**Background**

A small workshop wants a classical guitar for soloists who play unamplified in halls of about 300 seats. Its players have trained on a short scale and want that hand spacing kept. The guitar travels in the hard cases they already own and is played seated, often for hours.

**Goals**

- Six nylon strings, tuned E A D G B E, loud enough for the back row.
- Air resonance of the body between 85 and 115 Hz, for a full bass.
- With the strings at pitch, their height over the twelfth fret is at most 4.0 mm (bass E) and 3.0 mm (treble E).
- Neck and fingerboard together at most 26 mm deep from the first to the ninth fret.
- One turn of a tuning button moves the string by at most 2.5 mm, with no more than 10 N from each finger. The pitch holds when the button is let go.

**Constraints**

- Volume: 24 a year.
- Scale 640 mm, 19 frets, the twelfth at the body. Fingerboard 52 mm wide at the nut.
- Outer strings 42 mm apart at the nut and 57 mm at the bridge. Ordinary string sets, 0.7 to 1.1 mm in diameter.
- The head must also accept ordinary replacement tuning machines, with three 10 mm rollers a side at 35 mm pitch.
- Each string pulls with up to 75 N, all six at once and for years.
- Case: at most 1,100 mm long, 410 mm wide and 130 mm deep, bridge included.
- Mass at most 2 kg.
- Room air at 40 to 60% relative humidity must not open a seam.

**Design reasoning**

### What 450 N does to a light box

Six strings at 75 N pull with 450 N. They try to fold the neck forwards, tip the bridge and unwind the rollers. The box must resist this for years, yet its top must be light enough for a plucked string to move. So I put solid wood where load enters and take mass out elsewhere.

The case limits the outline. I choose a body 490 mm long and 373 mm across the lower bout, 94 mm deep at the rim. The outline is a chain of tangent arcs. The tightest, at the waist, has an 80 mm radius, which the 2 mm rosewood sides can follow when bent hot.

### A top that is stiff without being heavy

A solid cedar top 3 mm thick is the plain answer. The alternative is a sandwich of the same thickness: cedar skins of 0.7 and 0.8 mm on a 1.5 mm foam core. Its second moment is 1.96 mm⁴ per mm of width against 2.25 for solid wood, so it keeps 87% of the bending stiffness with half the cedar. For a loud instrument that is the better trade, and I take the sandwich.

Foam can't carry the bridge or a soundhole edge. The outer skin therefore starts 2.2 mm thick and is pocketed, leaving solid wood at the rim, along the centre seam, round the soundhole, and under bridge and fingerboard. Seven spruce fan braces, 5 mm wide and 4 mm high, stiffen the lower bout. Two 15 mm cross bars stand either side of the 86 mm soundhole, with their ends housed in the linings.

### An arched back

A flat back needs no carving, but shrinkage in dry air pulls it straight across its seam. An arch can rise and fall a little instead, and is stiffer at the same thickness. I carve the back 3 mm thick with 8 mm of arch. It stays level under both end blocks and, to about 0.1 mm, over the linings, so it glues down like a flat plate. Three bars fit the arch, and eleven spruce cleats cross the seam in the gaps around them.

### Neck, head and heel from separate wood

The head tilts back 14 degrees to press the strings into the nut. Cut with the neck from one plank, it would need wood over 60 mm thick, and the grain would run out through the tilted head. I scarf a head from its own board onto a neck from a 25 mm plank. The heel is a stack of offcuts, located by two dowels.

At the thin end of the shaft the strings pull about 12 mm above the section's centroid: 5,400 N mm on a second moment of roughly 33,000 mm⁴ gives about 2 MPa. Mahogany breaks at about 80 MPa, so strength needs no steel rod; creep is still to be tested. A black rosewood fingerboard and back strip add stiffness.

The head's slots leave about 36 x 19 mm of wood, and the 10.2 mm roller holes hollow out some 31 mm of that width. With the pull at most 13 mm off the middle, bending there is 5,850 / 1,880 = 3.1 MPa, plus 450 / 368 = 1.2 MPa of direct load.

A neck dovetailed to a closed box would need its angle fitted by hand. Instead the sides enter slots in the neck and heel and are wedged there. Neck and top are joined first, so the fingerboard's flat underside spans both.

### Holding the strings at the bridge

The rosewood bridge covers 186 x 29 mm. The pull, 12 mm up, gives 5,400 N mm; over a section modulus of 186 x 29² / 6 = 26,100 mm³ that is 0.2 MPa of peel at the back edge. Nine holes serve six strings: each smooth treble string passes through a second hole, for more grip.

The saddle stands 2 mm beyond the scale length, because pressing a string to a fret stretches it and raises its pitch. Saddle and nut are phenolic laminate, hard enough for string contact and uniform to machine.

### Tuning that can't run back

A 75 N string on a 10 mm roller makes up to 75 x 5.55 = 416 N mm. A single-start worm of module 0.6 on an 18-tooth wheel has a lead angle of 5.5 degrees. At a friction of 0.10 the thread's friction angle is 6.1 degrees, so the wheel can't drive the worm, though only just; with friction on the worm's end face, 0.05 is enough. A two-start worm would tune twice as fast, but its lead angle of 11 degrees would leave the pitch to end friction.

The worm is stainless steel and the wheel phosphor bronze, a pair that slides well. String pull thrusts the worm with 416 / 5.4 = 77 N against a hardened shim on a plain post. A curved spring washer at the other end takes up the play. An acetal sleeve on each steel shaft keeps the string off metal edges. The inner end runs in a 3 x 10 x 4 mm ball bearing, which fits the same straight 10.2 mm hole that a replacement roller needs.

Bought machines would save most of the metalwork. I make them to control the worm's end play and the string's path, and accept the extra small parts.

### Making 24 a year

No mould or press tool pays at this number. The back, neck, head, heel, bridge and fingerboard are routed, so hollows suit a ball cutter. Sides, bindings and purflings are 2 mm strips bent over a form. Linings are three plies glued on that form. Core and inner skin are cut flat by laser. Frets are sawn from standard wire. Plates are milled from brass bar with their posts bored in line; worms, shafts and collars are turned; wheels are hobbed; buttons are milled from sheet.

Bearings, clips, shims, plain and spring washers, screws, dowels and strings are bought.

### Closing the box in the right order

1. Inlay the rosette, bond cores and inner skin to the outer skin, then glue on bars, pads and braces.
2. Join strip, head, veneer and heel to the neck, and the neck to the top.
3. Add the tail block and the lined sides, whose housings drop over the bars' ends. Drive the wedges and fit the end strip.
4. Close with the barred back, then fit purflings, bindings and heel cap.
5. Glue on the fingerboard and seat the frets. Scrape, sand and varnish, keeping the bridge's place bare, then glue on the bridge.
6. Build and screw on the tuners, fit nut and saddle, and string.

### Check against the brief

- **Loudness in the hall:** to be tested.
- **Air resonance, 85 to 115 Hz:** to be tested. With about 12 litres and rigid walls, 54.6 x √(0.0058 / (0.012 x 0.076)) = 138 Hz. Yielding plates lower this to an estimated 89 to 110 Hz.
- **String height:** to be tested. Unstrung it is 3.44 mm bass and 2.55 mm treble. The pull may add 0.4 mm, which leaves only 0.05 mm on the treble side; the saddle can be lowered.
- **Neck depth:** met, 23.6 mm at the deepest place, against 26 mm.
- **String per turn:** met, π x 11.1 / 18 = 1.94 mm for the thickest string, under 2.5 mm.
- **Finger force:** met by calculation. About 120 N mm at a friction of 0.15, over 20 mm between the fingers, is 6 N of the 10 N allowed.
- **Holding pitch:** met by calculation at a friction of 0.10, twice what thread and end face together need; to be tested with the chosen grease.
- **Scale, frets, nut width and string spacing:** met: 640 mm, 19 with the twelfth at the body, 52 mm, 42 and 57 mm.
- **String sets:** met, as 1.1 mm passes the 1.5 mm bridge holes and 2 mm roller holes.
- **Replacement machines:** met for 10 mm rollers at 35 mm pitch.
- **String pull for years:** neck and head see up to 4.3 MPa where mahogany bears about 80, and the bridge's glue 0.2 where cedar bears about 1.5 across the grain. The top's own bending at the bridge has to be worked out; creep, and a 450 N load on bridge and head, are to be tested.
- **Case:** met, about 987 x 373 x 115 mm in 1,100 x 410 x 130 mm.
- **Mass:** not yet shown. The pieces sum to about 1.8 kg; glue, varnish and heavier wood may take the other 0.2 kg, so the wood is to be weighed before gluing, and the guitar after.
- **Humidity:** to be tested. The top is flat, which is simple to make but gives it less freedom to move than a slight dome. Before release, the shrinkage of top and back from 60 to 40% must be worked out, and the air for gluing their bars set by it.

The binding's rebate comes from the sizes of plates, sides and linings, so their errors add up there and are scraped flush on the closed guitar.

design.py (build123d, millimetres) builds the pieces and their assembly, and ends with product, the parts list, where each made piece names the folder of its shop programs. Its other words: bodies: what moves as one, the first standing still; joins: how the copies of a body hold; joints: a tree, each at 0 in the pose drawn; flexible: thin and springy; couples: gears, screws, belts and cables; cables: drawn only; order: each copy with the way it comes from, and how far; show: about six seconds of the product at work; stands: false if it is held, hung or bolted down; yearly: how many are made in a year; spec: the ratings, loads, sizes and flows of such a product; tolerances: datums, sizes and fits that matter, by piece. Part 1 of 2:

FILE: design.py
from functools import cache
from math import acos, asin, atan, copysign, cos, degrees, pi, radians, sin, tan

from build123d import *

# Wooden pieces are drawn lying face up: X toward the treble side, Y from tail to head, Z out of the top.
# The wood is glued bare. The closed guitar is scraped flush, its edges eased to R1, its pores filled, and then varnished; edges are drawn sharp

# Body
RIM = [(400, 11), (139, 25), (133, 81), (650, 6), (80, -54), (195, 15), (95, 63), (125, 33)]  # radius and turn, tail to neck
DEPTH = 94  # at the rim, the same from end to end
PLATE_T, SIDE_T = 3, 2
BINDING_H, PURFLING_T = 6, 2
LINING_T, LINING_H, LINING_PLIES = 6, 15, 3  # 2 mm plies, glued up on the bending form
GLUE_PLAY = 0.1  # across a groove or housing
SEAM_W, TAIL_W, TAIL_T = 6, 68, 16  # end strip and tail block
# Contours of the back's arch, as shares of the body's width and length, and their rise
ARCH = [(0.9, 0.875, 0), (0.83, 0.82, 0.4), (0.7, 0.72, 2.1), (0.5, 0.58, 5), (0.3, 0.43, 7), (0.1, 0.29, 8)]
ARCH_Y = 235  # the arch's middle: the back stays flat under both blocks
BACK_BARS_Y = {"Lower": 140, "Middle": 260, "Upper": 380}
CLEAT_L, CLEAT_W, CLEAT_T, CLEAT_FROM, CLEAT_PITCH = 24, 20, 2, 50, 30  # on the back's seam

SKIN_T, CORE_T, CORE_R, CORE_PLAY = 0.8, 1.5, 8, 0.3
CORE_MARGIN, SPINE_W, SOLID_BRIDGE, SOLID_HOLE_D, SOLID_NECK_W = 18, 10, (216, 50), 150, 92  # solid wood
HOLE_D, HOLE_Y, ROSETTE_D, ROSETTE_W, ROSETTE_T = 86, 336, 128, 18, 1
BAR_W, BAR_H, BAR_END_H, BAR_SCOOP, BAR_SEAT = 7, 15, 6, 45, 8  # the ends of all bars are housed in the linings
BAR_OFFSET, UPPER_BAR_L, LOWER_BAR_L = 57, 279, 249
FAN, FAN_L, FAN_Y, FAN_FOCUS, FAN_ANGLE = (5, 4, 2, 35), 220, 270, 250, 5.5  # width, height, height at the ends, scoop
PAD_W, PAD_L, PAD_T, PAD_X = 36, 104, 2, 64

# Neck: Y = 0 at the twelfth fret
SCALE, NUT_W, JOINT_W, NUT_T = 640, 52, 62, 5
NECK_L, SHAFT_Y, SHAFT_T = SCALE / 2, (90, 300), (17.5, 15)  # the straight shaft's ends, and its thickness there
HEEL_L, HEEL_R, CAP_W, CAP_POINT = 32, 22, 23, 0.22
HEEL_EDGE = [(30.9, 10, 1), (31.5, -14, 1), (32, -8, 1), (19, -8, -25), (15, -8, -60)]  # control points of the curves
CAP = ((CAP_W / 2, -8, PLATE_T - DEPTH), (0, HEEL_L, PLATE_T - DEPTH))
FLARE_EDGE, FLARE_RIDGE = [(26, 325, 1), (24.5, 338, 0), (34, 350, -5)], [(0, 318, -14.8), (0, 328, -16), (0, 350, -21.5)]
BLOCK_L, WEB_W, SLOT_FRONT, SLOT_BACK = 38, 16, 9, 11  # inner block and the slots for sides and wedges
WEDGE_ROOM = 4  # under the wedge's tip, so that it can be driven tight
PLANK_T, DOWEL_D, DOWEL_L, DOWEL_HOLE_H, DOWELS_Y = 25, 6, 25, 13, (-25, 12)  # the neck's plank, and the heel dowelled to it
SCARF_T, SCARF_Y, SCARF_ROOM = 12.5, 282, 0.3  # the head's tongue: its thickness, where it ends under the fingerboard, and the room there
STRIP_W, STRIP_FLOOR, STRIP_FROM = 6.5, 5, 26  # from under the heel to the ledge
BOARD_T_NUT, BOARD_T_JOINT, BOARD_END = 7, 5.75, -122
# Standard fret wire, crown 2 x 1 and tang 0.5, in sawn slots of 0.6
FRETS, CROWN_W, CROWN_H, TANG_W, TANG_H, FRET_SLOT_W, FRET_SLOT_H, FRET_BEVEL = 19, 2, 1, 0.5, 1.5, 0.6, 1.8, 20
BARB_W, BARB_H = 0.68, 0.8

# Head: Y = 0 behind the nut, Z = 0 under the veneer
HEAD_ANGLE, HEAD_T, VENEER_T, HEAD_L, HEAD_TAPER = 14, 19, 2, 176.5, 2  # angle and thicknesses
CORNER_X, CORNER_Y, LEDGE_Y, LEDGE_BEVEL, LEDGE_DROP = 34.5, 21.5, 14.5, 4.5, 3.5
FLARE_FROM, FLARE_TO = 3, (31.5, 20.5)  # the veneer's edge over the flare
STEP_Y, STEP_IN, STEP_L, LOBE_Y, LOBE_R, CREST_X = 142, 1, 3, 160.5, 11.5, 22
NOTCH_R = 2.6  # between the lobes
SLOT_W, SLOT_L, SLOT_WALL = 17, 103.5, 8.7
RAMP_R, RAMP_Y, RAMP_ANGLE = 8, 13, 22  # string ramps

# Bridge, nut and strings
BRIDGE_L, BRIDGE_FRONT, BRIDGE_BACK, CENTRE_L = 186, 6, 23, 85
WING_H, WING_EDGE, WING_SLOPE, MOUND_H, MOUND_BEVEL = 4.5, 2, 18, 7.5, 2.5
TIE_H, TIE_W, TIE_R, VALLEY_H, VALLEY_W = 7, 11, 1, 2, 7.5
SADDLE_L, SADDLE_T, SADDLE_FLOOR, SADDLE_BASS, SADDLE_TREBLE, COMPENSATION = 76, 2.5, 3, 12, 10.2, 2
SADDLE_GRIP, SADDLE_LEAD = 0.02, 0.3  # a push fit in its slot
TIE_HOLE_D, TIE_HOLE_Z, TWIN_HOLE = 1.5, 4, 4
NUT_H, NUT_FLOOR, NUT_PLAY = 8.95, 8.4, 0.1
NUT_SPAN, BRIDGE_SPAN, GAUGES, STRING_PULL = 42, 57, [1.1, 0.9, 0.75, 1, 0.8, 0.7], 75

# Tuners: X along the head, Z out of its side, the origin on the middle roller
ROLLER_Y, ROLLER_PITCH, ROLLER_D, STRING_HOLE_D = 78.5, 35, 10, 2
TUNER_T, TUNER_W, TUNER_FROM, TUNER_TO, TUNER_SCREWS = 1.5, 17, -50, 60, [-46, -14, 21, 56]
MODULE, TEETH, PRESSURE_ANGLE, BACKLASH, WORM_PITCH_D = 0.6, 18, 20, 0.08, 6.2
WORM_Z, POST_R, POST_T, PLAY = 6, 5, 3, 0.05
SHANK_D, SHANK_SQUARE, FERRULE_D, FERRULE_T = 4.5, 3.5, 7, 1.5
COLLAR_THREAD, COLLAR_PITCH, RELIEF_W, FLANGE_D, FLANGE_T, FLANGE_FLATS = 8, 0.5, 0.9, 9.5, 1.5, 8
SHAFT_D, SHAFT_SQUARE, SHOULDER_D, SHOULDER_T, SLEEVE_L = 6, 4, 8, 1, 25
PRESS, BAND_L, SLEEVE_LEAD, KEY, KEY_L, SHAFT_HOLE_D, HOLE_MOUTH_D = 0.06, 4, 0.4, (3.5, 4.5), 6, 2.5, 2.8  # the sleeve's seat and key, and the string's way through
SHIM_BORE, SHIM_D, SHIM_T, SPRING_T, SPRING_FREE, SPRING_GAP = 4.6, 7, 0.3, 0.2, 0.6, 0.4  # on the worm's ends
WHEEL_T, WHEEL_GAP, HUB_D, RECESS_D, RECESS_H, WASHER_T = 5, 0.2, 8, 6.4, 2, 0.5  # hub and recess
BEARING_BORE, BEARING_D, BEARING_T, BEARING_Z, BEARING_FIT = 3, 10, 4, -30.5, 0.005  # ball bearing 623, tight on the shaft
CLIP_BORE, CLIP_D, CLIP_T, CLIP_LAND = 1.9, 4.5, 0.5, 0.65  # DIN 6799 clip behind it
ROLLER_HOLE_D, ROLLER_HOLE_H, ROLLER_MOUTH_D, DRILL_POINT = 10.2, 31, 11.5, 118  # one straight hole for standard 10 mm rollers, in which the bearing floats
BUTTON_L, BUTTON_T, BUTTON_TIP, BUTTON_H, BUTTON_R, BUTTON_FROM, BUTTON_ANGLE, SOCKET_H = 23.5, 8, 3.5, 15, 6, 16, 40, 5  # side view and socket
PILOT_D, PILOT_H, SCREW_HOLE_D = 1.6, 7, 2.4  # for the plates' screws
WORM_TAP, WORM_TAP_H, BUTTON_HOLE_D, CHIP_ROOM, SHAFT_TAP, SHAFT_TAP_H = 2, 4.5, 2.2, 1.5, 2.5, 5  # M2 and M2.5
WORM_CHAMFER, COLLAR_CHAMFER, RELIEF_D = 0.5, 0.3, 7.2

EDGE = SIDE_T + PURFLING_T
INNER_H, SIDE_H = DEPTH - 2 * PLATE_T, DEPTH - 2 * BINDING_H
OUTER_SKIN_T = PLATE_T - SKIN_T
LEAD = pi * MODULE
LEAD_ANGLE = degrees(MODULE / WORM_PITCH_D)
WORM_D, WORM_ROOT_D = WORM_PITCH_D + 2 * MODULE, WORM_PITCH_D - 2.5 * MODULE
WORM_X, POST_FACE = (WORM_PITCH_D + MODULE * TEETH) / 2, TUNER_W / 2 - POST_T
THREAD_FROM, THREAD_TO = SHIM_T - POST_FACE, POST_FACE - SPRING_GAP - SHIM_T
SQUARE_FROM, WORM_END = BUTTON_FROM - FERRULE_T, BUTTON_FROM + SOCKET_H - 0.3
GROOVE_W = LEAD / 2 + BACKLASH - 2.5 * MODULE * tan(radians(PRESSURE_ANGLE))
HUB_Z, WHEEL_FACE = TUNER_T + WHEEL_GAP, WORM_Z + WHEEL_T / 2
SHAFT_END = WHEEL_FACE - RECESS_H - 0.2
STRING_HOLE_Z = -SLOT_WALL - SLOT_W / 2
SLEEVE_END, SHAFT_TIP = -SHOULDER_T - SLEEVE_L, BEARING_Z - CLIP_T - PLAY - CLIP_LAND
TOP_BARS_Y = [HOLE_Y + BAR_OFFSET, HOLE_Y - BAR_OFFSET]
STATIONS = [-ROLLER_PITCH, 0, ROLLER_PITCH]
NUT_X = [NUT_SPAN * (k / 5 - 0.5) for k in range(6)]
BRIDGE_X = [BRIDGE_SPAN * (k / 5 - 0.5) for k in range(6)]
TIE_HOLES = BRIDGE_X + [x + TWIN_HOLE for x in BRIDGE_X[3:]]
HEAD = Plane((0, NECK_L + NUT_T, 0), x_dir=(1, 0, 0), z_dir=(0, sin(radians(HEAD_ANGLE)), cos(radians(HEAD_ANGLE))))
ON, UNDER = (Align.CENTER, Align.CENTER, Align.MIN), (Align.CENTER, Align.CENTER, Align.MAX)


def rim(inset, start=0, end=0):
    """The treble half of the body's outline, from `start` degrees along the tail's arc to X = `end` at the neck."""
    with BuildLine() as line:
        radius, turn = RIM[0]
        arc = CenterArc((0, radius), radius - inset, start - 90, turn - start)
        for radius, turn in RIM[1:]:
            arc = JernArc(arc @ 1, arc % 1, radius - copysign(inset, turn), turn)
        Line(arc @ 1, (end, (arc @ 1).Y))
    return line.wire()


BODY_L = rim(0).bounding_box().max.Y
SADDLE_Y = BODY_L + NECK_L - SCALE - COMPENSATION


def outline(inset):
    with BuildSketch() as sketch:
        with BuildLine():
            add(rim(inset))
            mirror(about=Plane.YZ)
        make_face()
    return sketch.sketch


def neck_half(y):
    return (JOINT_W + (NUT_W - JOINT_W) * y / NECK_L) / 2


def head_half(y):
    return CORNER_X + (y - CORNER_Y) * tan(radians(HEAD_TAPER))


def board_top(y):
    return BOARD_T_JOINT + (BOARD_T_NUT - BOARD_T_JOINT) * y / NECK_L


def fret_y(number):
    return SCALE * 2 ** (-number / 12) - NECK_L


def saddle_top(x):
    return (SADDLE_BASS + SADDLE_TREBLE) / 2 + (SADDLE_TREBLE - SADDLE_BASS) * x / BRIDGE_SPAN


def tuner_plane(side):
    """On the head's side: 1 treble, -1 bass."""
    s, c = sin(radians(HEAD_TAPER)), cos(radians(HEAD_TAPER))
    return Plane((side * head_half(ROLLER_Y), ROLLER_Y, -HEAD_T / 2), x_dir=(side * s, c, 0), z_dir=(side * c, -s, 0))


# Bent strips: inset, thickness, height, start angle at the tail, end at the neck
SIDE = (0, SIDE_T, SIDE_H, degrees(asin(SEAM_W / 2 / (RIM[0][0] - SIDE_T))), WEB_W / 2)
LINING = (SIDE_T, LINING_T, LINING_H, degrees(asin(TAIL_W / 2 / (RIM[0][0] - SIDE_T - LINING_T))), JOINT_W / 2)
BINDING = (0, SIDE_T, BINDING_H, 0, 0)
PURFLING = (SIDE_T, PURFLING_T, PLATE_T, 0, 0)
HOUSINGS = {"Treble top lining": (1, TOP_BARS_Y), "Bass top lining": (-1, TOP_BARS_Y),
            "Treble back lining": (-1, BACK_BARS_Y.values()), "Bass back lining": (1, BACK_BARS_Y.values())}


def bent_strip(inset, thickness, height, start, end):
    with BuildPart() as part:
        with BuildSketch():
            with BuildLine():
                outer, inner = rim(inset, start, end), rim(inset + thickness, start, end)
                add([outer, inner])
                Line(outer @ 0, inner @ 0)
                Line(outer @ 1, inner @ 1)
            make_face()
        extrude(amount=height / 2, both=True)
    return part.part


def make_side():
    return bent_strip(*SIDE)


def make_lining(edge, bars):
    """Laminated, with a housing for each bar in its upper (1) or lower (-1) edge."""
    with BuildPart() as part:
        add(bent_strip(*LINING))
        with Locations([(0, y, edge * LINING_H / 2) for y in bars]):
            Box(BODY_L, BAR_W + GLUE_PLAY, 2 * BAR_END_H, mode=Mode.SUBTRACT)
    return part.part


def make_binding():
    return bent_strip(*BINDING)


def make_purfling():
    return bent_strip(*PURFLING)


def make_tail_block():
    with BuildPart() as part:
        with BuildSketch():
            Rectangle(TAIL_W, SIDE_T + TAIL_T, align=(Align.CENTER, Align.MIN))
            add(outline(SIDE_T), mode=Mode.INTERSECT)
        extrude(amount=INNER_H / 2, both=True)
    return part.part


def make_end_strip():
    with BuildPart() as part:
        Box(SEAM_W, SIDE_T, SIDE_H)
    return part.part


def arch_ring(width, length, count=40):
    """Points of one contour of the back: the outline, shrunk about the arch's middle."""
    edge = rim(0)
    half = [edge @ (2 * k / count) for k in range(count // 2 + 1)]
    points = [(p.X, p.Y) for p in half] + [(-p.X, p.Y) for p in half[-2:0:-1]]
    return [(x * width, ARCH_Y + (y - BODY_L / 2) * length) for x, y in points]


@cache
def arch():
    with BuildPart() as part:
        for width, length, rise in ARCH:
            with BuildSketch(Plane.XY.offset(rise)):
                with BuildLine():
                    Spline(arch_ring(width, length), periodic=True)
                make_face()
        loft()
    return part.part


def make_back():
    with BuildPart() as part:
        extrude(outline(EDGE), PLATE_T, dir=(0, 0, 1))
        with Locations((0, 0, PLATE_T)):
            add(arch())
        add(arch(), mode=Mode.SUBTRACT)
    return part.part


def make_back_bar(y):
    """Drawn on the back: one edge is straight, the other fits the arch."""
    with BuildPart() as part:
        extrude(outline(SIDE_T + 1), BAR_END_H, dir=(0, 0, -1))
        add(arch())
        with Locations((0, y)):
            Box(BODY_L, BAR_W, DEPTH, mode=Mode.INTERSECT)
    return part.part


def make_cleat():
    """The grain runs along X, across the seam."""
    with BuildPart() as part:
        Box(CLEAT_L, CLEAT_W, CLEAT_T, align=UNDER)
    return part.part


def cleat_place(y):
    """On a film of glue, against the inside of the arch."""
    rise = {(x, d): max((point.Z for point, _ in arch().find_intersection_points(Axis((x, y + d, 0), (0, 0, 1)))), default=0)
            for x in (1, CLEAT_L / 2) for d in (-CLEAT_W / 2, 0, CLEAT_W / 2)}
    slope = (rise[1, CLEAT_W / 2] - rise[1, -CLEAT_W / 2]) / CLEAT_W
    return Pos(0, y, min(z - slope * d for (_, d), z in rise.items()) - GLUE_PLAY / 2) * Rot(degrees(atan(slope)), 0, 0)


@cache
def core_field():
    """The treble pocket: wood stays at the rim, spine, bridge, soundhole and fingerboard."""
    with BuildSketch() as sketch:
        add(outline(CORE_MARGIN))
        split(bisect_by=Plane.YZ.offset(SPINE_W / 2))
        with Locations((0, SADDLE_Y + (BRIDGE_FRONT - BRIDGE_BACK) / 2)):
            SlotOverall(*SOLID_BRIDGE, mode=Mode.SUBTRACT)
        with Locations((0, HOLE_Y)):
            Circle(SOLID_HOLE_D / 2, mode=Mode.SUBTRACT)
            Rectangle(SOLID_NECK_W, BODY_L, align=(Align.CENTER, Align.MIN), mode=Mode.SUBTRACT)
        offset(amount=-CORE_R)
        offset(amount=CORE_R)
    return sketch.sketch


def make_outer_skin():
    """Z = 0 is the inside."""
    with BuildPart() as part:
        extrude(outline(EDGE), OUTER_SKIN_T, dir=(0, 0, 1))
        with BuildSketch():
            add(core_field())
            mirror(about=Plane.YZ)
        extrude(amount=CORE_T, both=True, mode=Mode.SUBTRACT)
        with Locations((0, HOLE_Y, OUTER_SKIN_T)):
            Hole(HOLE_D / 2)
        with Locations((0, HOLE_Y, OUTER_SKIN_T - ROSETTE_T)):
            add(make_rosette(), mode=Mode.SUBTRACT)
    return part.part


def make_inner_skin():
    with BuildPart() as part:
        extrude(outline(EDGE), SKIN_T, dir=(0, 0, 1))
        with Locations((0, HOLE_Y, SKIN_T)):
            Hole(HOLE_D / 2)
    return part.part


def make_core():
    with BuildPart() as part:
        with BuildSketch():
            add(core_field())
            offset(amount=-CORE_PLAY)
        extrude(amount=CORE_T / 2, both=True)
    return part.part


def make_rosette():
    with BuildPart() as part:
        with BuildSketch():
            Circle(ROSETTE_D / 2)
            Circle(ROSETTE_D / 2 - ROSETTE_W, mode=Mode.SUBTRACT)
        extrude(amount=ROSETTE_T)
    return part.part


def brace(length, width, height, end_height, scoop, seat=0):
    """Glued on Y = 0; both ends are scooped, down to a level seat."""
    with BuildPart() as part:
        with BuildSketch():
            with BuildLine():
                Polyline((0, 0), (length / 2, 0), (length / 2, end_height))
                if seat:
                    Line((length / 2, end_height), (length / 2 - seat, end_height))
                TangentArc((length / 2 - seat, end_height), (length / 2 - scoop, height), tangent=(-1, 0))
                Line((length / 2 - scoop, height), (0, height))
                mirror(about=Plane.YZ)
            make_face()
        extrude(amount=width / 2, both=True)
    return part.part


def make_upper_bar():
    return brace(UPPER_BAR_L, BAR_W, BAR_H, BAR_END_H, BAR_SCOOP, BAR_SEAT)


def make_lower_bar():
    return brace(LOWER_BAR_L, BAR_W, BAR_H, BAR_END_H, BAR_SCOOP, BAR_SEAT)


def make_fan_brace():
    return brace(FAN_L, *FAN)


def make_soundhole_pad():
    with BuildPart() as part:
        Box(PAD_W, PAD_L, PAD_T, align=ON)
    return part.part


def neck_section(edge, ridge, full=0.58, point=0):
    """Half an arch across the neck, from a point of its edge to one of its ridge. `full` squares it, `point` sharpens it."""
    edge, ridge = Vector(edge), Vector(ridge)
    base = Vector(0, edge.Y, edge.Z)
    half, h = edge.X, (ridge - base).length
    with BuildSketch(Plane(base, x_dir=(1, 0, 0), z_dir=Vector(1, 0, 0).cross(ridge - base))) as sketch:
        with BuildLine():
            Bezier((half, 0), (half, full * h), (full * half, (1 - point) * h), (0, h))
            Polyline((0, h), (0, 0), (half, 0))
        make_face()
    return sketch.sketch


@cache
def carving():
    """Heel, shaft and the flare into the head: arches between an edge and a ridge, which run 1 or more past the flat faces."""
    low, high = [((neck_half(y), y, 1), (0, y, -t)) for y, t in zip(SHAFT_Y, SHAFT_T)]
    steps = [k / 24 for k in range(25)]
    with BuildLine() as heel_edge:
        Line(low[0], HEEL_EDGE[0])
        Bezier(*HEEL_EDGE, CAP[0])
    with BuildLine() as heel_ridge:
        FilletPolyline(low[1], (0, HEEL_L, -SHAFT_T[0]), CAP[1], radius=HEEL_R)
    flare_edge, flare_ridge = Bezier(high[0], *FLARE_EDGE), Bezier(high[1], *FLARE_RIDGE)
    with BuildPart() as part:
        loft([neck_section(heel_edge.wire() @ t, heel_ridge.wire() @ t, point=CAP_POINT * sin(t * pi / 2) ** 4) for t in steps])
        loft([neck_section(*low), neck_section(*high)])
        loft([neck_section(flare_edge @ t, flare_ridge @ t, full=0.58 + 0.4 * t ** 3) for t in steps])
        for plane in (Plane.XY, Plane.XZ, HEAD):
            split(bisect_by=plane, keep=Keep.BOTTOM)
        mirror(about=Plane.YZ)
    return part.part


def head_outline(veneer=False):
    """Three lobes; the wood ends in the ledge's arc, the veneer runs on to the nut."""
    lobe_x = head_half(STEP_Y) - STEP_IN
    with BuildSketch() as sketch:
        with BuildLine():
            if veneer:
                Polyline((0, 0), (NUT_W / 2, 0), (NUT_W / 2, FLARE_FROM))
                TangentArc((NUT_W / 2, FLARE_FROM), FLARE_TO, tangent=(0, 1))
                Line(FLARE_TO, (CORNER_X, CORNER_Y))
            else:
                TangentArc((0, LEDGE_Y - LEDGE_BEVEL), (CORNER_X, CORNER_Y), tangent=(1, 0))
            Polyline((CORNER_X, CORNER_Y), (head_half(STEP_Y), STEP_Y), (lobe_x, STEP_Y + STEP_L), (lobe_x, LOBE_Y - LOBE_R))
            lobe = JernArc((lobe_x, LOBE_Y - LOBE_R), (0, 1), LOBE_R, 90)
            Line(lobe @ 1, (CREST_X, LOBE_Y))
            TangentArc((0, HEAD_L), (CREST_X, LOBE_Y), tangent=(1, 0))
            mirror(about=Plane.YZ)
        make_face()
        fillet([v for v in sketch.vertices() if abs(abs(v.X) - CREST_X) < 0.01], NOTCH_R)
    return sketch.sketch


def slot_place(side):
    """The middle of a string slot, Y along it."""
    centre = tuner_plane(side).from_local_coords((0, 0, STRING_HOLE_Z))
    return Location((centre.X, centre.Y, 0), -side * HEAD_TAPER)


def ramp_place(side):
    """Where a ramp's floor leaves the veneer, Y down along it."""
    return slot_place(side) * Pos(0, RAMP_Y - ROLLER_Y, VENEER_T) * Rot(-RAMP_ANGLE, 0, 0)


def string_ways():
    with BuildPart() as part:
        for side in (1, -1):
            with BuildSketch(slot_place(side)):
                SlotOverall(SLOT_L, SLOT_W, rotation=90)
            extrude(amount=2 * HEAD_T, both=True)
            with Locations(ramp_place(side) * Pos(0, 10, RAMP_R)):
                Cylinder(RAMP_R, 30, rotation=(90, 0, 0))
    return part.part


def wedge_slot(front, short=0):
    """Seen from the side, with its outer wall at Y = `front`."""
    back = SLOT_FRONT + (SLOT_BACK - SLOT_FRONT) * short / INNER_H
    return [(front, -PLATE_T - short), (-back, -PLATE_T - short), (-SLOT_BACK, PLATE_T - DEPTH), (front, PLATE_T - DEPTH)]

def scarf(room=0):
    """What lies before the scarf's face, which is parallel to the head."""
    with BuildPart() as part:
        with Locations(HEAD.offset(-SCARF_T)):
            Box(2 * JOINT_W, HEAD_L, HEAD_T, align=ON)
        split(bisect_by=Plane.ZX.offset(SCARF_Y + room))
    return part.part


@cache
def neck_and_heel():
    """Shaft, Spanish heel and inner block; the shaft lies under the head's tongue, and the curve of the ledge centres its end."""
    with BuildPart() as part:
        add(carving())
        add(scarf(), mode=Mode.SUBTRACT)
        with BuildSketch(HEAD):
            add(head_outline())
        extrude(amount=-2 * HEAD_T, mode=Mode.SUBTRACT)
        with BuildSketch(Plane.YZ):
            Polygon((-BLOCK_L, -PLATE_T), (-BLOCK_L, PLATE_T - DEPTH), *wedge_slot(0)[2:0:-1], align=None)
        extrude(amount=JOINT_W / 2, both=True)
        with Locations((0, 0, -DEPTH / 2)):
            Box(WEB_W, SLOT_BACK, SIDE_H, align=(Align.CENTER, Align.MAX, Align.CENTER))
        with Locations([(0, y, -PLANK_T) for y in DOWELS_Y]):
            Cylinder(DOWEL_D / 2, 2 * DOWEL_HOLE_H, mode=Mode.SUBTRACT)
    return part.part


def make_neck():
    with BuildPart() as part:
        add(neck_and_heel())
        split(bisect_by=Plane.XY.offset(-PLANK_T))
        with BuildSketch(Plane.XY.offset(-STRIP_FLOOR)):
            with Locations((0, STRIP_FROM + NECK_L / 2)):
                SlotCenterToCenter(NECK_L, STRIP_W + GLUE_PLAY, rotation=90)
        extrude(amount=-PLANK_T, mode=Mode.SUBTRACT)
    return part.part


def make_heel():
    """Stacked from offcuts of the neck's plank, the grain along the neck."""
    with BuildPart() as part:
        add(neck_and_heel())
        split(bisect_by=Plane.XY.offset(-PLANK_T), keep=Keep.BOTTOM)
    return part.part


def make_head():
    """From a board of its own, so that the grain runs along it; its tongue is scarfed to the neck."""
    ledge_r = (CORNER_X ** 2 + (CORNER_Y - LEDGE_Y) ** 2) / (2 * (CORNER_Y - LEDGE_Y))
    with BuildPart() as part:
        extrude(head_outline(), HEAD_T, dir=(0, 0, -1))
        with BuildSketch(Plane.YZ):
            Polygon((LEDGE_Y + LEDGE_BEVEL, -HEAD_T - LEDGE_DROP), (LEDGE_Y - 2 * LEDGE_BEVEL, 2 * LEDGE_DROP - HEAD_T),
                    (LEDGE_Y - 2 * LEDGE_BEVEL, -HEAD_T - LEDGE_DROP), align=None)
        bevel = revolve(axis=Axis((0, LEDGE_Y + ledge_r, 0), (0, 0, 1)), revolution_arc=30, mode=Mode.SUBTRACT)
        mirror(bevel, Plane.YZ, mode=Mode.SUBTRACT)
        with Locations(HEAD.location.inverse()):
            add(carving() & scarf(SCARF_ROOM))
        add(string_ways(), mode=Mode.SUBTRACT)
        for side in (1, -1):
            with Locations(tuner_plane(side)):
                with Locations([(x, 0) for x in STATIONS]):
                    CounterSinkHole(ROLLER_HOLE_D / 2, ROLLER_MOUTH_D / 2, ROLLER_HOLE_H, 90)
                with Locations([(x, 0, -ROLLER_HOLE_H) for x in STATIONS]):
                    Cone(0, ROLLER_HOLE_D / 2, ROLLER_HOLE_D / 2 / tan(radians(DRILL_POINT / 2)), align=UNDER, mode=Mode.SUBTRACT)
                with Locations([(x, 0) for x in TUNER_SCREWS]):
                    Cylinder(PILOT_D / 2, PILOT_H, align=UNDER, mode=Mode.SUBTRACT)
    return part.part


def make_neck_strip():
    with BuildPart() as part:
        with Locations((0, STRIP_FROM, -STRIP_FLOOR)):
            Box(STRIP_W, NECK_L, PLANK_T - STRIP_FLOOR, align=(Align.CENTER, Align.MIN, Align.MAX))
        add(neck_and_heel(), mode=Mode.INTERSECT)
    return part.part


def make_dowel():
    with BuildPart() as part:
        Cylinder(DOWEL_D / 2, DOWEL_L)
        chamfer(part.edges().filter_by(GeomType.CIRCLE), 0.8)
    return part.part


def make_wedge():
    with BuildPart() as part:
        with BuildSketch(Plane.YZ):
            Polygon(*wedge_slot(-SIDE_T, WEDGE_ROOM), align=None)
        extrude(amount=(JOINT_W - WEB_W) / 4, both=True)
    return part.part


def make_heel_cap():
    with BuildPart() as part:
        extrude(neck_section(*CAP, point=CAP_POINT), PLATE_T, dir=(0, 0, -1))
        split(bisect_by=Plane.ZX)
        mirror(about=Plane.YZ)
    return part.part


def make_head_veneer():
    with BuildPart() as part:
        extrude(head_outline(veneer=True), VENEER_T, dir=(0, 0, 1))
        add(string_ways(), mode=Mode.SUBTRACT)
    return part.part


def make_fingerboard():
    with BuildPart() as part:
        with BuildSketch(Plane.YZ):
            Polygon((BOARD_END, 0), (NECK_L, 0), (NECK_L, BOARD_T_NUT), (BOARD_END, board_top(BOARD_END)), align=None)
            with Locations([(fret_y(n), board_top(fret_y(n))) for n in range(1, FRETS + 1)]):
                Rectangle(FRET_SLOT_W, 2 * FRET_SLOT_H, mode=Mode.SUBTRACT)
        extrude(amount=JOINT_W, both=True)
        with BuildSketch():
            Polygon((-neck_half(BOARD_END), BOARD_END), (neck_half(BOARD_END), BOARD_END), (NUT_W / 2, NECK_L), (-NUT_W / 2, NECK_L), align=None)
            with Locations((0, HOLE_Y - BODY_L)):
                Circle(HOLE_D / 2, mode=Mode.SUBTRACT)
        extrude(amount=BOARD_T_NUT + 1, mode=Mode.INTERSECT)
    return part.part


def fret_half(number):
    """Half the length under the crown: the bevelled tang ends flush with the board."""
    return neck_half(fret_y(number)) - TANG_H * tan(radians(FRET_BEVEL))


def make_fret(number):
    with BuildPart() as part:
        with BuildSketch(Plane.YZ):
            Ellipse(CROWN_W / 2, CROWN_H)
            split(bisect_by=Plane.ZX)
            Rectangle(TANG_W, TANG_H, align=(Align.CENTER, Align.MAX))
            with Locations((0, -TANG_H / 2)):
                Rectangle(BARB_W, BARB_H)
        extrude(amount=JOINT_W, both=True)
        for side in (1, -1):
            split(bisect_by=Plane((side * fret_half(number), 0, 0), z_dir=(side, 0, tan(radians(FRET_BEVEL)))), keep=Keep.BOTTOM)
    return part.part


def nut_slot(k):
    """On the axis of a string's slot, Z toward the head."""
    floor = Plane((NUT_X[k], 0, NUT_FLOOR), x_dir=(-1, 0, 0), z_dir=HEAD.y_dir)
    return floor.shift_origin(floor.from_local_coords((0, (GAUGES[k] + NUT_PLAY) / 2)))


def make_nut():
    with BuildPart() as part:
        with BuildSketch(Plane.YZ):
            Polygon((0, 0), (NUT_T, 0), (NUT_T, NUT_H - NUT_T * tan(radians(HEAD_ANGLE))), (0, NUT_H), align=None)
        extrude(amount=NUT_W / 2, both=True)
        for k, gauge in enumerate(GAUGES):
            with Locations(nut_slot(k)):
                Hole((gauge + NUT_PLAY) / 2)
    return part.part


def make_saddle():
    with BuildPart() as part:
        with BuildSketch(Plane((-SADDLE_L / 2, 0, saddle_top(-SADDLE_L / 2)), x_dir=(0, 1, 0), z_dir=(1, 0, 0))):
            SlotOverall(2 * SADDLE_BASS, SADDLE_T, rotation=90, align=(Align.MAX, Align.CENTER))
        slope = Vector(SADDLE_L, 0, saddle_top(SADDLE_L) - saddle_top(0))
        extrude(amount=slope.length, dir=slope.normalized())
        split(bisect_by=Plane.XY.offset(SADDLE_FLOOR))
        chamfer(part.edges().group_by(Axis.Z)[0].filter_by(Axis.X), SADDLE_LEAD)
    return part.part


def make_bridge():
    """Y = 0 is the saddle's crown. Each treble string has a second hole, nine in all."""
    tie_y = TIE_W - BRIDGE_BACK
    with BuildPart() as part:
        with BuildSketch(Plane.YZ):
            with BuildLine():
                Polyline((-BRIDGE_BACK, WING_EDGE), (-BRIDGE_BACK, 0), (BRIDGE_FRONT, 0), (BRIDGE_FRONT, WING_EDGE))
                ThreePointArc((BRIDGE_FRONT, WING_EDGE), ((BRIDGE_FRONT - BRIDGE_BACK) / 2, WING_H), (-BRIDGE_BACK, WING_EDGE))
            make_face()
        extrude(amount=BRIDGE_L / 2, both=True)
        for side in (1, -1):
            split(bisect_by=Plane((side * BRIDGE_L / 2, 0, WING_EDGE), z_dir=(side * (WING_H - WING_EDGE), 0, WING_SLOPE)), keep=Keep.BOTTOM)
        with BuildSketch(Plane.YZ) as centre:
            Polygon((-BRIDGE_BACK, 0), (BRIDGE_FRONT, 0), (BRIDGE_FRONT, MOUND_H - MOUND_BEVEL), (BRIDGE_FRONT - MOUND_BEVEL, MOUND_H),
                    (tie_y + VALLEY_W, MOUND_H), (tie_y + VALLEY_W, WING_H), (tie_y, WING_H), (tie_y, TIE_H), (-BRIDGE_BACK, TIE_H), align=None)
            fillet(centre.vertices().filter_by_position(Axis.Y, TIE_H, TIE_H), TIE_R)
        extrude(amount=CENTRE_L / 2, both=True)
        with BuildSketch(Plane.XY.offset(VALLEY_H)):
            with Locations((0, tie_y + VALLEY_W / 2)):
                SlotOverall(SADDLE_L, VALLEY_W)
        extrude(amount=MOUND_H, mode=Mode.SUBTRACT)
        with BuildSketch(Plane.XY.offset(SADDLE_FLOOR)):
            SlotCenterToCenter(SADDLE_L, SADDLE_T - SADDLE_GRIP)
        extrude(amount=MOUND_H, mode=Mode.SUBTRACT)
        with Locations(Plane.XZ.offset(BRIDGE_BACK)), Locations([(x, TIE_HOLE_Z) for x in TIE_HOLES]):
            Cylinder(TIE_HOLE_D / 2, TIE_W, align=UNDER, mode=Mode.SUBTRACT)
    return part.part


def make_tuner_plate(side):
    """The posts on the buttons' side are tapped M8 x 0.5 for the collars, the others reamed."""
    with BuildPart() as part:
        with BuildSketch():
            with Locations(((TUNER_FROM + TUNER_TO) / 2, 0)):
                SlotOverall(TUNER_TO - TUNER_FROM, TUNER_W)
            with Locations([(x, 0) for x in STATIONS]):
                Circle(SHAFT_D / 2, mode=Mode.SUBTRACT)
            with Locations([(x, 0) for x in TUNER_SCREWS]):
                Circle(SCREW_HOLE_D / 2, mode=Mode.SUBTRACT)
        extrude(amount=TUNER_T)
        for way, bore in ((side, COLLAR_THREAD), (-side, SHANK_D)):
            with BuildSketch(Plane.XZ.offset(way * TUNER_W / 2)):
                with Locations([(x + WORM_X, WORM_Z) for x in STATIONS]):
                    Circle(POST_R)
                    Rectangle(2 * POST_R, WORM_Z, align=(Align.CENTER, Align.MAX))
                    Circle(bore / 2, mode=Mode.SUBTRACT)
            extrude(amount=-way * POST_T)
    return part.part


def make_worm():
    """Single start, right hand; the origin is midway between the posts."""
    depth = (WORM_D - WORM_ROOT_D) / 2 + 0.2
    flank = GROOVE_W / 2 + depth * tan(radians(PRESSURE_ANGLE))
    with BuildPart() as turn:
        with BuildSketch(Plane.XZ):
            r = WORM_ROOT_D / 2
            Polygon((r, -GROOVE_W / 2), (r + depth, -flank), (r + depth, flank), (r, GROOVE_W / 2), align=None)
        with BuildLine():
            Helix(LEAD, LEAD, WORM_PITCH_D / 2)
        sweep(is_frenet=True)
    with BuildPart() as part:
        with Locations((0, 0, THREAD_FROM)):
            Cylinder(WORM_D / 2, THREAD_TO - THREAD_FROM, rotation=(0, 0, 90), align=ON)
        chamfer(part.edges().filter_by(GeomType.CIRCLE), WORM_CHAMFER)
        for k in range(-4, 4):
            with Locations((0, 0, k * LEAD)):
                add(turn.part, mode=Mode.SUBTRACT)
        with BuildSketch(Plane.XY.offset(-TUNER_W / 2)):
            Circle((SHANK_D - PLAY) / 2)
        extrude(amount=TUNER_W / 2 + WORM_END)
        with BuildSketch(Plane.XY.offset(SQUARE_FROM)):
            Circle(SHANK_D)
            Rectangle(SHANK_SQUARE, SHANK_SQUARE, mode=Mode.SUBTRACT)
        extrude(amount=FERRULE_T + SOCKET_H, mode=Mode.SUBTRACT)
        with Locations((0, 0, WORM_END)):
            Cylinder(WORM_TAP / 2, WORM_TAP_H, align=UNDER, mode=Mode.SUBTRACT)
    return part.part


def make_collar():
    """Z = 0 seats on the post."""
    with BuildPart() as part:
        with BuildSketch():
            Circle(FLANGE_D / 2)
            Rectangle(FLANGE_FLATS, 2 * FLANGE_D, mode=Mode.INTERSECT)
        extrude(amount=FLANGE_T)
        Cylinder(COLLAR_THREAD / 2, POST_T, align=UNDER)
        chamfer(part.edges().sort_by(Axis.Z)[0], COLLAR_CHAMFER)
        with BuildSketch():
            Circle(COLLAR_THREAD / 2)
            Circle(RELIEF_D / 2, mode=Mode.SUBTRACT)
        extrude(amount=-RELIEF_W, mode=Mode.SUBTRACT)
        Hole(SHANK_D / 2)
    return part.part


def make_worm_wheel():
    """Involute teeth on a right-hand helix; Z as on the tuner."""
    pitch_r = MODULE * TEETH / 2
    base_r, root_r, tip_r = pitch_r * cos(radians(PRESSURE_ANGLE)), pitch_r - 1.25 * MODULE, pitch_r + MODULE
    twist = degrees(WHEEL_T * tan(radians(LEAD_ANGLE)) / pitch_r)

    def flank(r, way):
        roll = [tan(a) - a for a in (acos(min(base_r / r, 1)), radians(PRESSURE_ANGLE))]
        angle = (LEAD / 2 - BACKLASH) / (2 * pitch_r) + roll[1] - roll[0]
        return r * cos(angle), way * r * sin(angle)

    with BuildSketch() as tooth:
        with BuildLine():
            for way in (1, -1):
                ThreePointArc(*(flank(r, way) for r in (base_r, pitch_r, tip_r)))
            Line(flank(tip_r, 1), flank(tip_r, -1))
            Polyline(flank(base_r, 1), flank(root_r - 0.2, 1), flank(root_r - 0.2, -1), flank(base_r, -1))
        make_face()
    with BuildSketch() as teeth:
        Circle(root_r)
        with PolarLocations(0, TEETH, -twist / 2):
            add(tooth.sketch)
    with BuildPart() as part:
        with Locations((0, 0, WHEEL_FACE - WHEEL_T)):
            add(Solid.extrude_linear_with_rotation(teeth.sketch.face(), (0, 0, 0), (0, 0, WHEEL_T), twist))
        with Locations((0, 0, HUB_Z)):
            Cylinder(HUB_D / 2, WHEEL_FACE - WHEEL_T - HUB_Z, align=ON)
            Box(SHAFT_SQUARE + PLAY, SHAFT_SQUARE + PLAY, WHEEL_FACE, align=ON, mode=Mode.SUBTRACT)
        with Locations((0, 0, WHEEL_FACE)):
            Cylinder(RECESS_D / 2, RECESS_H, align=UNDER, mode=Mode.SUBTRACT)
    return part.part


# Roller shaft from the wheel inward: diameter, and the Z at which it ends
SHAFT_STEPS = [(SHAFT_D - PLAY, 0), (SHOULDER_D, -SHOULDER_T), (SHAFT_D + PRESS, -SHOULDER_T - BAND_L), (SHAFT_D - PLAY, SLEEVE_END), (4.5, BEARING_Z + BEARING_T),
               (BEARING_BORE + BEARING_FIT, BEARING_Z), (CLIP_BORE, SHAFT_TIP + CLIP_LAND), (BEARING_BORE + BEARING_FIT, SHAFT_TIP)]


def make_roller_shaft():
    """Its oblong key drives the sleeve, and lines up the string holes before the press band grips. Z as on the tuner."""
    with BuildPart() as part:
        top = SHAFT_END
        for diameter, bottom in SHAFT_STEPS:
            with Locations((0, 0, top)):
                Cylinder(diameter / 2, top - bottom, align=UNDER)
            top = bottom
        for z, flats, length in ((HUB_Z, (SHAFT_SQUARE, SHAFT_SQUARE), SHAFT_END), (SLEEVE_END + KEY_L + PLAY, KEY, -2 * KEY_L)):
            with BuildSketch(Plane.XY.offset(z)):
                Circle(SHAFT_D)
                Rectangle(*flats, mode=Mode.SUBTRACT)
            extrude(amount=length, mode=Mode.SUBTRACT)
        with Locations((0, 0, SHAFT_END)):
            Cylinder(SHAFT_TAP / 2, SHAFT_TAP_H, align=UNDER, mode=Mode.SUBTRACT)
        with Locations(Plane.XZ), Locations((0, STRING_HOLE_Z)):
            Hole(SHAFT_HOLE_D / 2)
    return part.part


def make_roller_sleeve():
    """Its hole is smaller than the shaft's, so that the string bends on plastic only."""
    with BuildPart() as part:
        with BuildSketch(Plane.XY.offset(-SHOULDER_T)):
            Circle(ROLLER_D / 2)
            Rectangle(KEY[0] + PLAY, KEY[1] + PLAY, mode=Mode.SUBTRACT)
        extrude(amount=-SLEEVE_L)
        with Locations((0, 0, -SHOULDER_T)):
            CounterSinkHole(SHAFT_D / 2, SHAFT_D / 2 + SLEEVE_LEAD, SLEEVE_L - KEY_L, 90)
        for way in (1, -1):
            with Locations(Plane((0, way * ROLLER_D / 2, STRING_HOLE_Z), z_dir=(0, way, 0))):
                CounterSinkHole(STRING_HOLE_D / 2, HOLE_MOUTH_D / 2, ROLLER_D / 2, 90)
    return part.part


def make_ferrule():
    """Spreads the button screw's pull from the worm's narrow shoulder over the plastic."""
    with BuildPart() as part:
        with BuildSketch():
            Circle(FERRULE_D / 2)
            Rectangle(SHANK_SQUARE + PLAY, SHANK_SQUARE + PLAY, mode=Mode.SUBTRACT)
        extrude(amount=FERRULE_T)
    return part.part


def make_button():
    """A lens seen from the end, an oval from the side; Z = 0 seats on the ferrule."""
    with BuildPart() as part:
        with BuildSketch():
            with BuildLine():
                x, y = BUTTON_L / 2, BUTTON_TIP / 2
                ThreePointArc((-x, y), (0, BUTTON_T / 2), (x, y))
                Polyline((x, y), (x, 0), (-x, 0), (-x, y))
            make_face()
            mirror(about=Plane.XZ)
        extrude(amount=BUTTON_H)
        with BuildSketch(Plane.XZ):
            RectangleRounded(BUTTON_L - 0.1, BUTTON_H, BUTTON_R, align=(Align.CENTER, Align.MIN))
        extrude(amount=BUTTON_T, both=True, mode=Mode.INTERSECT)
        Box(SHANK_SQUARE + PLAY, SHANK_SQUARE + PLAY, SOCKET_H, align=ON, mode=Mode.SUBTRACT)
        Cylinder(SHANK_SQUARE / 2, SOCKET_H + CHIP_ROOM, align=ON, mode=Mode.SUBTRACT)
        Hole(BUTTON_HOLE_D / 2)
    return part.part


def make_screw(diameter, length, head_d, head_h, tip):
    """A pan head with a cross recess."""
    with BuildPart() as part:
        Cylinder(head_d / 2, head_h, align=ON)
        fillet(part.edges().sort_by(Axis.Z)[-1], 0.55 * head_h)
        with BuildSketch(Plane.XY.offset(head_h)):
            for angle in (0, 90):
                Rectangle(0.55 * head_d, 0.12 * head_d, rotation=angle)
        extrude(amount=-head_h / 2, mode=Mode.SUBTRACT)
        Cylinder(diameter / 2, length, align=UNDER)
        chamfer(part.edges().sort_by(Axis.Z)[0], tip)
    return part.part


def make_ring(bore, outside, height):
    with BuildPart() as part:
        Cylinder(outside / 2, height, align=ON)
        Hole(bore / 2)
    return part.part


def make_spring_washer():
    """Bowed, and drawn at its free height: it takes up the worm's end play and brakes it."""
    bow = SPRING_FREE - SPRING_T
    radius = SHIM_D ** 2 / 8 / bow + bow / 2
    with BuildPart() as part:
        with BuildSketch(Plane.XZ):
            with Locations((0, SPRING_FREE / 2 - SPRING_T - radius)):
                Circle(radius + SPRING_T)
                Circle(radius, mode=Mode.SUBTRACT)
        extrude(amount=SHIM_D, both=True)
        with Locations((0, 0, -SPRING_FREE)):
            add(make_ring(SHIM_BORE, SHIM_D, 2 * SPRING_FREE), mode=Mode.INTERSECT)
    return part.part


def make_clip():
    with BuildPart() as part:
        add(make_ring(CLIP_BORE, CLIP_D, CLIP_T))
        Box(CLIP_D, 0.85 * CLIP_BORE, 2 * CLIP_T, align=(Align.MIN, Align.CENTER, Align.CENTER), mode=Mode.SUBTRACT)
    return part.part


# Places: the guitar is held upright, tail at z = 0, top toward +y
TOP = Plane((0, 0, 0), x_dir=(-1, 0, 0), z_dir=(0, 1, 0)).location
NECK = TOP * Pos(0, BODY_L, 0)
FLIP = Rot(0, 180, 0)
BACK = TOP * Pos(0, 0, PLATE_T - DEPTH) * FLIP
CLEATS_Y = [y for y in range(CLEAT_FROM, round(BODY_L - BLOCK_L), CLEAT_PITCH) if y not in BACK_BARS_Y.values()]
TUNERS = {side: NECK * HEAD.location * tuner_plane(side).location for side in (-1, 1)}

MACHINES = [(-1, x) for x in STATIONS] + [(1, x) for x in STATIONS[::-1]]  # bass E to treble E
ROLLERS = [TUNERS[side] * Pos(x, 0, 0) * Rot(0, 0, -BUTTON_ANGLE / TEETH) for side, x in MACHINES]
WORMS = [TUNERS[side] * Plane((x + WORM_X, 0, WORM_Z), x_dir=(-1, 0, 0), z_dir=(0, -side, 0)).location * Rot(0, 0, -side * BUTTON_ANGLE) for side, x in MACHINES]


def halves(z):
    return [TOP * Pos(0, 0, z), TOP * Pos(0, 0, z) * FLIP]


def edges(drop, height):
    """Treble and bass at the top, then at the back."""
    return halves(-drop - height / 2) + halves(drop + height / 2 - DEPTH)


def fret_place(number):
    return NECK * Pos(0, fret_y(number), board_top(fret_y(number)))


def string(k):
    """Tied through the bridge, over saddle and nut, and wound twice round its roller."""
    # Twists, knots and loose tails are left off
    (side, station), r, x = MACHINES[k], GAUGES[k] / 2, BRIDGE_X[k]
    back, front = SADDLE_Y - BRIDGE_BACK, SADDLE_Y - BRIDGE_BACK + TIE_W
    tail = x + (TWIN_HOLE if side > 0 else 1)
    tie = [(tail, back - 3, TIE_HOLE_Z), (tail, back, TIE_HOLE_Z), (tail, front, TIE_HOLE_Z)] if side > 0 else []
    tie += [(tail, front + 1, TIE_HOLE_Z + 1.5), (tail, front, TIE_H + 2 * r), (x, back, TIE_H + 2 * r),
            (x, back - 1.5, TIE_HOLE_Z + 1), (x, back, TIE_HOLE_Z), (x, front, TIE_HOLE_Z)]
    crown = SADDLE_T / 2 + r
    run = [*[(x, SADDLE_Y - crown * sin(radians(a)), saddle_top(x) - SADDLE_T / 2 + crown * cos(radians(a))) for a in (30, 15, 0)],
           (NUT_X[k], BODY_L + NECK_L, NUT_FLOOR + r), (NUT_X[k], BODY_L + NECK_L + NUT_T, NUT_FLOOR + r - NUT_T * tan(radians(HEAD_ANGLE)))]
    points = [(TOP * Pos(p)).position for p in tie + run]
    for n in range(9):
        place = ROLLERS[k] * Rot(0, 0, -side * 90 * n) * Pos(0, side * (ROLLER_D / 2 + r), STRING_HOLE_Z + (8 - n) * r * 0.6)
        points.append(place.position)
    points.append((ROLLERS[k] * Pos(0, 0, STRING_HOLE_Z)).position)
    through = []
    for n, point in enumerate(points):
        way = (points[min(n + 1, len(points) - 1)] - points[max(n - 1, 0)]).normalized()
        through.append(["frame" if n <= len(tie + run) else f"roller {k + 1}", list(point), list(way)])
    return {"d": GAUGES[k], "finish": "silver" if side < 0 else "white plastic", "through": through}


if __name__ == "__main__":
    side, binding, purfling, core = make_side(), make_binding(), make_purfling(), make_core()
    fan_brace, pad, cleat, wedge, dowel = make_fan_brace(), make_soundhole_pad(), make_cleat(), make_wedge(), make_dowel()
    worm, collar, ferrule, button = make_worm(), make_collar(), make_ferrule(), make_button()
    wheel, shaft, sleeve = make_worm_wheel(), make_roller_shaft(), make_roller_sleeve()
    button_screw, wheel_screw, plate_screw = make_screw(2, 14, 4, 1.6, 0.25), make_screw(2.5, 5, 5, 2.1, 0.3), make_screw(2.2, 8, 4.2, 1.8, 0.9)
    washer, inner_ring, outer_ring = make_ring(2.7, 6, WASHER_T), make_ring(BEARING_BORE, 5.2, BEARING_T), make_ring(5.6, BEARING_D, BEARING_T)
    shim, spring_washer, clip = make_ring(SHIM_BORE, SHIM_D, SHIM_T), make_spring_washer(), make_clip()
    inside, linings = TOP * Pos(0, 0, -PLATE_T), edges(PLATE_T, LINING_H)
    fan = [inside * Pos(FAN_FOCUS * tan(radians(k * FAN_ANGLE)), FAN_Y) * Rot(0, 0, k * FAN_ANGLE - 90) * Pos(FAN_L / 2, 0) for k in range(-3, 4)]
    assembly = Compound(children=[
        BACK * make_back(),  # Back-1
        BACK * make_back_bar(BACK_BARS_Y["Lower"]),  # Lower back bar-1
        BACK * make_back_bar(BACK_BARS_Y["Middle"]),  # Middle back bar-1
        BACK * make_back_bar(BACK_BARS_Y["Upper"]),  # Upper back bar-1
        *[BACK * cleat_place(y) * cleat for y in CLEATS_Y],  # Cleat
        *[place * side for place in halves(-DEPTH / 2)],  # Side
        linings[0] * make_lining(*HOUSINGS["Treble top lining"]),  # Treble top lining-1
        linings[1] * make_lining(*HOUSINGS["Bass top lining"]),  # Bass top lining-1
        linings[2] * make_lining(*HOUSINGS["Treble back lining"]),  # Treble back lining-1
        linings[3] * make_lining(*HOUSINGS["Bass back lining"]),  # Bass back lining-1
        *[place * binding for place in edges(0, BINDING_H)],  # Binding
        *[place * purfling for place in edges(0, PLATE_T)],  # Purfling
        TOP * Pos(0, 0, -DEPTH / 2) * make_tail_block(),  # Tail block-1
        TOP * Pos(0, SIDE_T / 2, -DEPTH / 2) * make_end_strip(),  # End strip-1
        TOP * Pos(0, 0, -OUTER_SKIN_T) * make_outer_skin(),  # Outer skin-1
        *[place * core for place in halves(CORE_T / 2 - OUTER_SKIN_T)],  # Core
        inside * make_inner_skin(),  # Inner skin-1
        TOP * Pos(0, HOLE_Y, -ROSETTE_T) * make_rosette(),  # Rosette-1
        inside * Pos(0, TOP_BARS_Y[0]) * Rot(-90, 0, 0) * make_upper_bar(),  # Upper bar-1
        inside * Pos(0, TOP_BARS_Y[1]) * Rot(-90, 0, 0) * make_lower_bar(),  # Lower bar-1
        *[place * Rot(-90, 0, 0) * fan_brace for place in fan],  # Fan brace
        *[inside * Pos(x, HOLE_Y, -PAD_T) * pad for x in (PAD_X, -PAD_X)],  # Soundhole pad
        NECK * make_neck(),  # Neck-1
        NECK * HEAD.location * make_head(),  # Head-1
        NECK * make_heel(),  # Heel-1
        *[NECK * Pos(0, y, -PLANK_T) * dowel for y in DOWELS_Y],  # Dowel
        NECK * make_neck_strip(),  # Neck strip-1
        *[NECK * Pos(way * (JOINT_W + WEB_W) / 4, 0) * wedge for way in (1, -1)],  # Wedge
        NECK * make_heel_cap(),  # Heel cap-1
        NECK * HEAD.location * make_head_veneer(),  # Head veneer-1
        NECK * make_fingerboard(),  # Fingerboard-1
        fret_place(1) * make_fret(1),  # Fret 1-1
        fret_place(2) * make_fret(2),  # Fret 2-1
        fret_place(3) * make_fret(3),  # Fret 3-1
        fret_place(4) * make_fret(4),  # Fret 4-1
        fret_place(5) * make_fret(5),  # Fret 5-1
        fret_place(6) * make_fret(6),  # Fret 6-1
        fret_place(7) * make_fret(7),  # Fret 7-1
        fret_place(8) * make_fret(8),  # Fret 8-1
        fret_place(9) * make_fret(9),  # Fret 9-1
        fret_place(10) * make_fret(10),  # Fret 10-1
        fret_place(11) * make_fret(11),  # Fret 11-1
        fret_place(12) * make_fret(12),  # Fret 12-1
        fret_place(13) * make_fret(13),  # Fret 13-1
        fret_place(14) * make_fret(14),  # Fret 14-1
        fret_place(15) * make_fret(15),  # Fret 15-1
        fret_place(16) * make_fret(16),  # Fret 16-1
        fret_place(17) * make_fret(17),  # Fret 17-1
        fret_place(18) * make_fret(18),  # Fret 18-1
        fret_place(19) * make_fret(19),  # Fret 19-1
        NECK * Pos(0, NECK_L) * make_nut(),  # Nut-1
        TOP * Pos(0, SADDLE_Y) * make_bridge(),  # Bridge-1
        TOP * Pos(0, SADDLE_Y) * make_saddle(),  # Saddle-1
        TUNERS[-1] * make_tuner_plate(-1),  # Bass plate-1
        TUNERS[1] * make_tuner_plate(1),  # Treble plate-1
        *[TUNERS[way] * Pos(x, 0, TUNER_T) * plate_screw for way in (-1, 1) for x in TUNER_SCREWS],  # Plate screw
        *[place * worm for place in WORMS],  # Worm
        *[place * Pos(0, 0, z) * shim for z in (-POST_FACE, THREAD_TO) for place in WORMS],  # Shim
        *[place * Pos(0, 0, POST_FACE - SPRING_GAP / 2) * spring_washer for place in WORMS],  # Spring washer
        *[place * Pos(0, 0, TUNER_W / 2) * collar for place in WORMS],  # Collar
        *[place * Pos(0, 0, SQUARE_FROM) * ferrule for place in WORMS],  # Ferrule
        *[place * Pos(0, 0, BUTTON_FROM) * button for place in WORMS],  # Button
        *[place * Pos(0, 0, BUTTON_FROM + BUTTON_H) * button_screw for place in WORMS],  # Button screw
        *[place * shaft for place in ROLLERS],  # Roller shaft
        *[place * sleeve for place in ROLLERS],  # Roller sleeve
        *[place * wheel for place in ROLLERS],  # Worm wheel
        *[place * Pos(0, 0, WHEEL_FACE - RECESS_H) * washer for place in ROLLERS],  # Washer
        *[place * Pos(0, 0, WHEEL_FACE - RECESS_H + WASHER_T) * wheel_screw for place in ROLLERS],  # Wheel screw
        *[place * Pos(0, 0, BEARING_Z) * inner_ring for place in ROLLERS],  # Bearing inner ring
        *[place * Pos(0, 0, BEARING_Z) * outer_ring for place in ROLLERS],  # Bearing outer ring
        *[place * Pos(0, 0, BEARING_Z - CLIP_T) * clip for place in ROLLERS],  # Clip
    ])

SIX, FOUR, TWO = range(1, 7), range(1, 5), (1, 2)
FRET_NAMES = [f"Fret {n}" for n in range(1, FRETS + 1)]
BACK_BARS = [f"{name} back bar" for name in BACK_BARS_Y]
LININGS, CLEATS = [f"{name}-1" for name in HOUSINGS], [f"Cleat-{n + 1}" for n in range(len(CLEATS_Y))]
PLATES = ["Bass plate-1"] * 3 + ["Treble plate-1"] * 3
FRONT, BEHIND, IVORY = [0, 1, 0], [0, -1, 0], "#f3eedd plastic"


def made(material, finish, *names, **more):
    return {name: {"folder": name.lower().replace(" ", "_"), "material": material, "finish": finish, **more} for name in names}


def copies(name, numbers):
    return [f"{name}-{n}" for n in numbers]


def put(names, way, travel):
    return {"put": names, "from": list(way), "travel": travel}


def axis(place, way=1):
    return list(Plane(place).z_dir * way)


def thread(male, diameter, pitch, start, end):
    return {"male": male, "d": diameter, "pitch": pitch, "from": list(start), "to": list(end)}


def plate_threads(side):
    return [thread(False, COLLAR_THREAD, COLLAR_PITCH, *[(x + WORM_X, -side * (TUNER_W / 2 - d), WORM_Z) for d in (0, POST_T)]) for x in STATIONS]
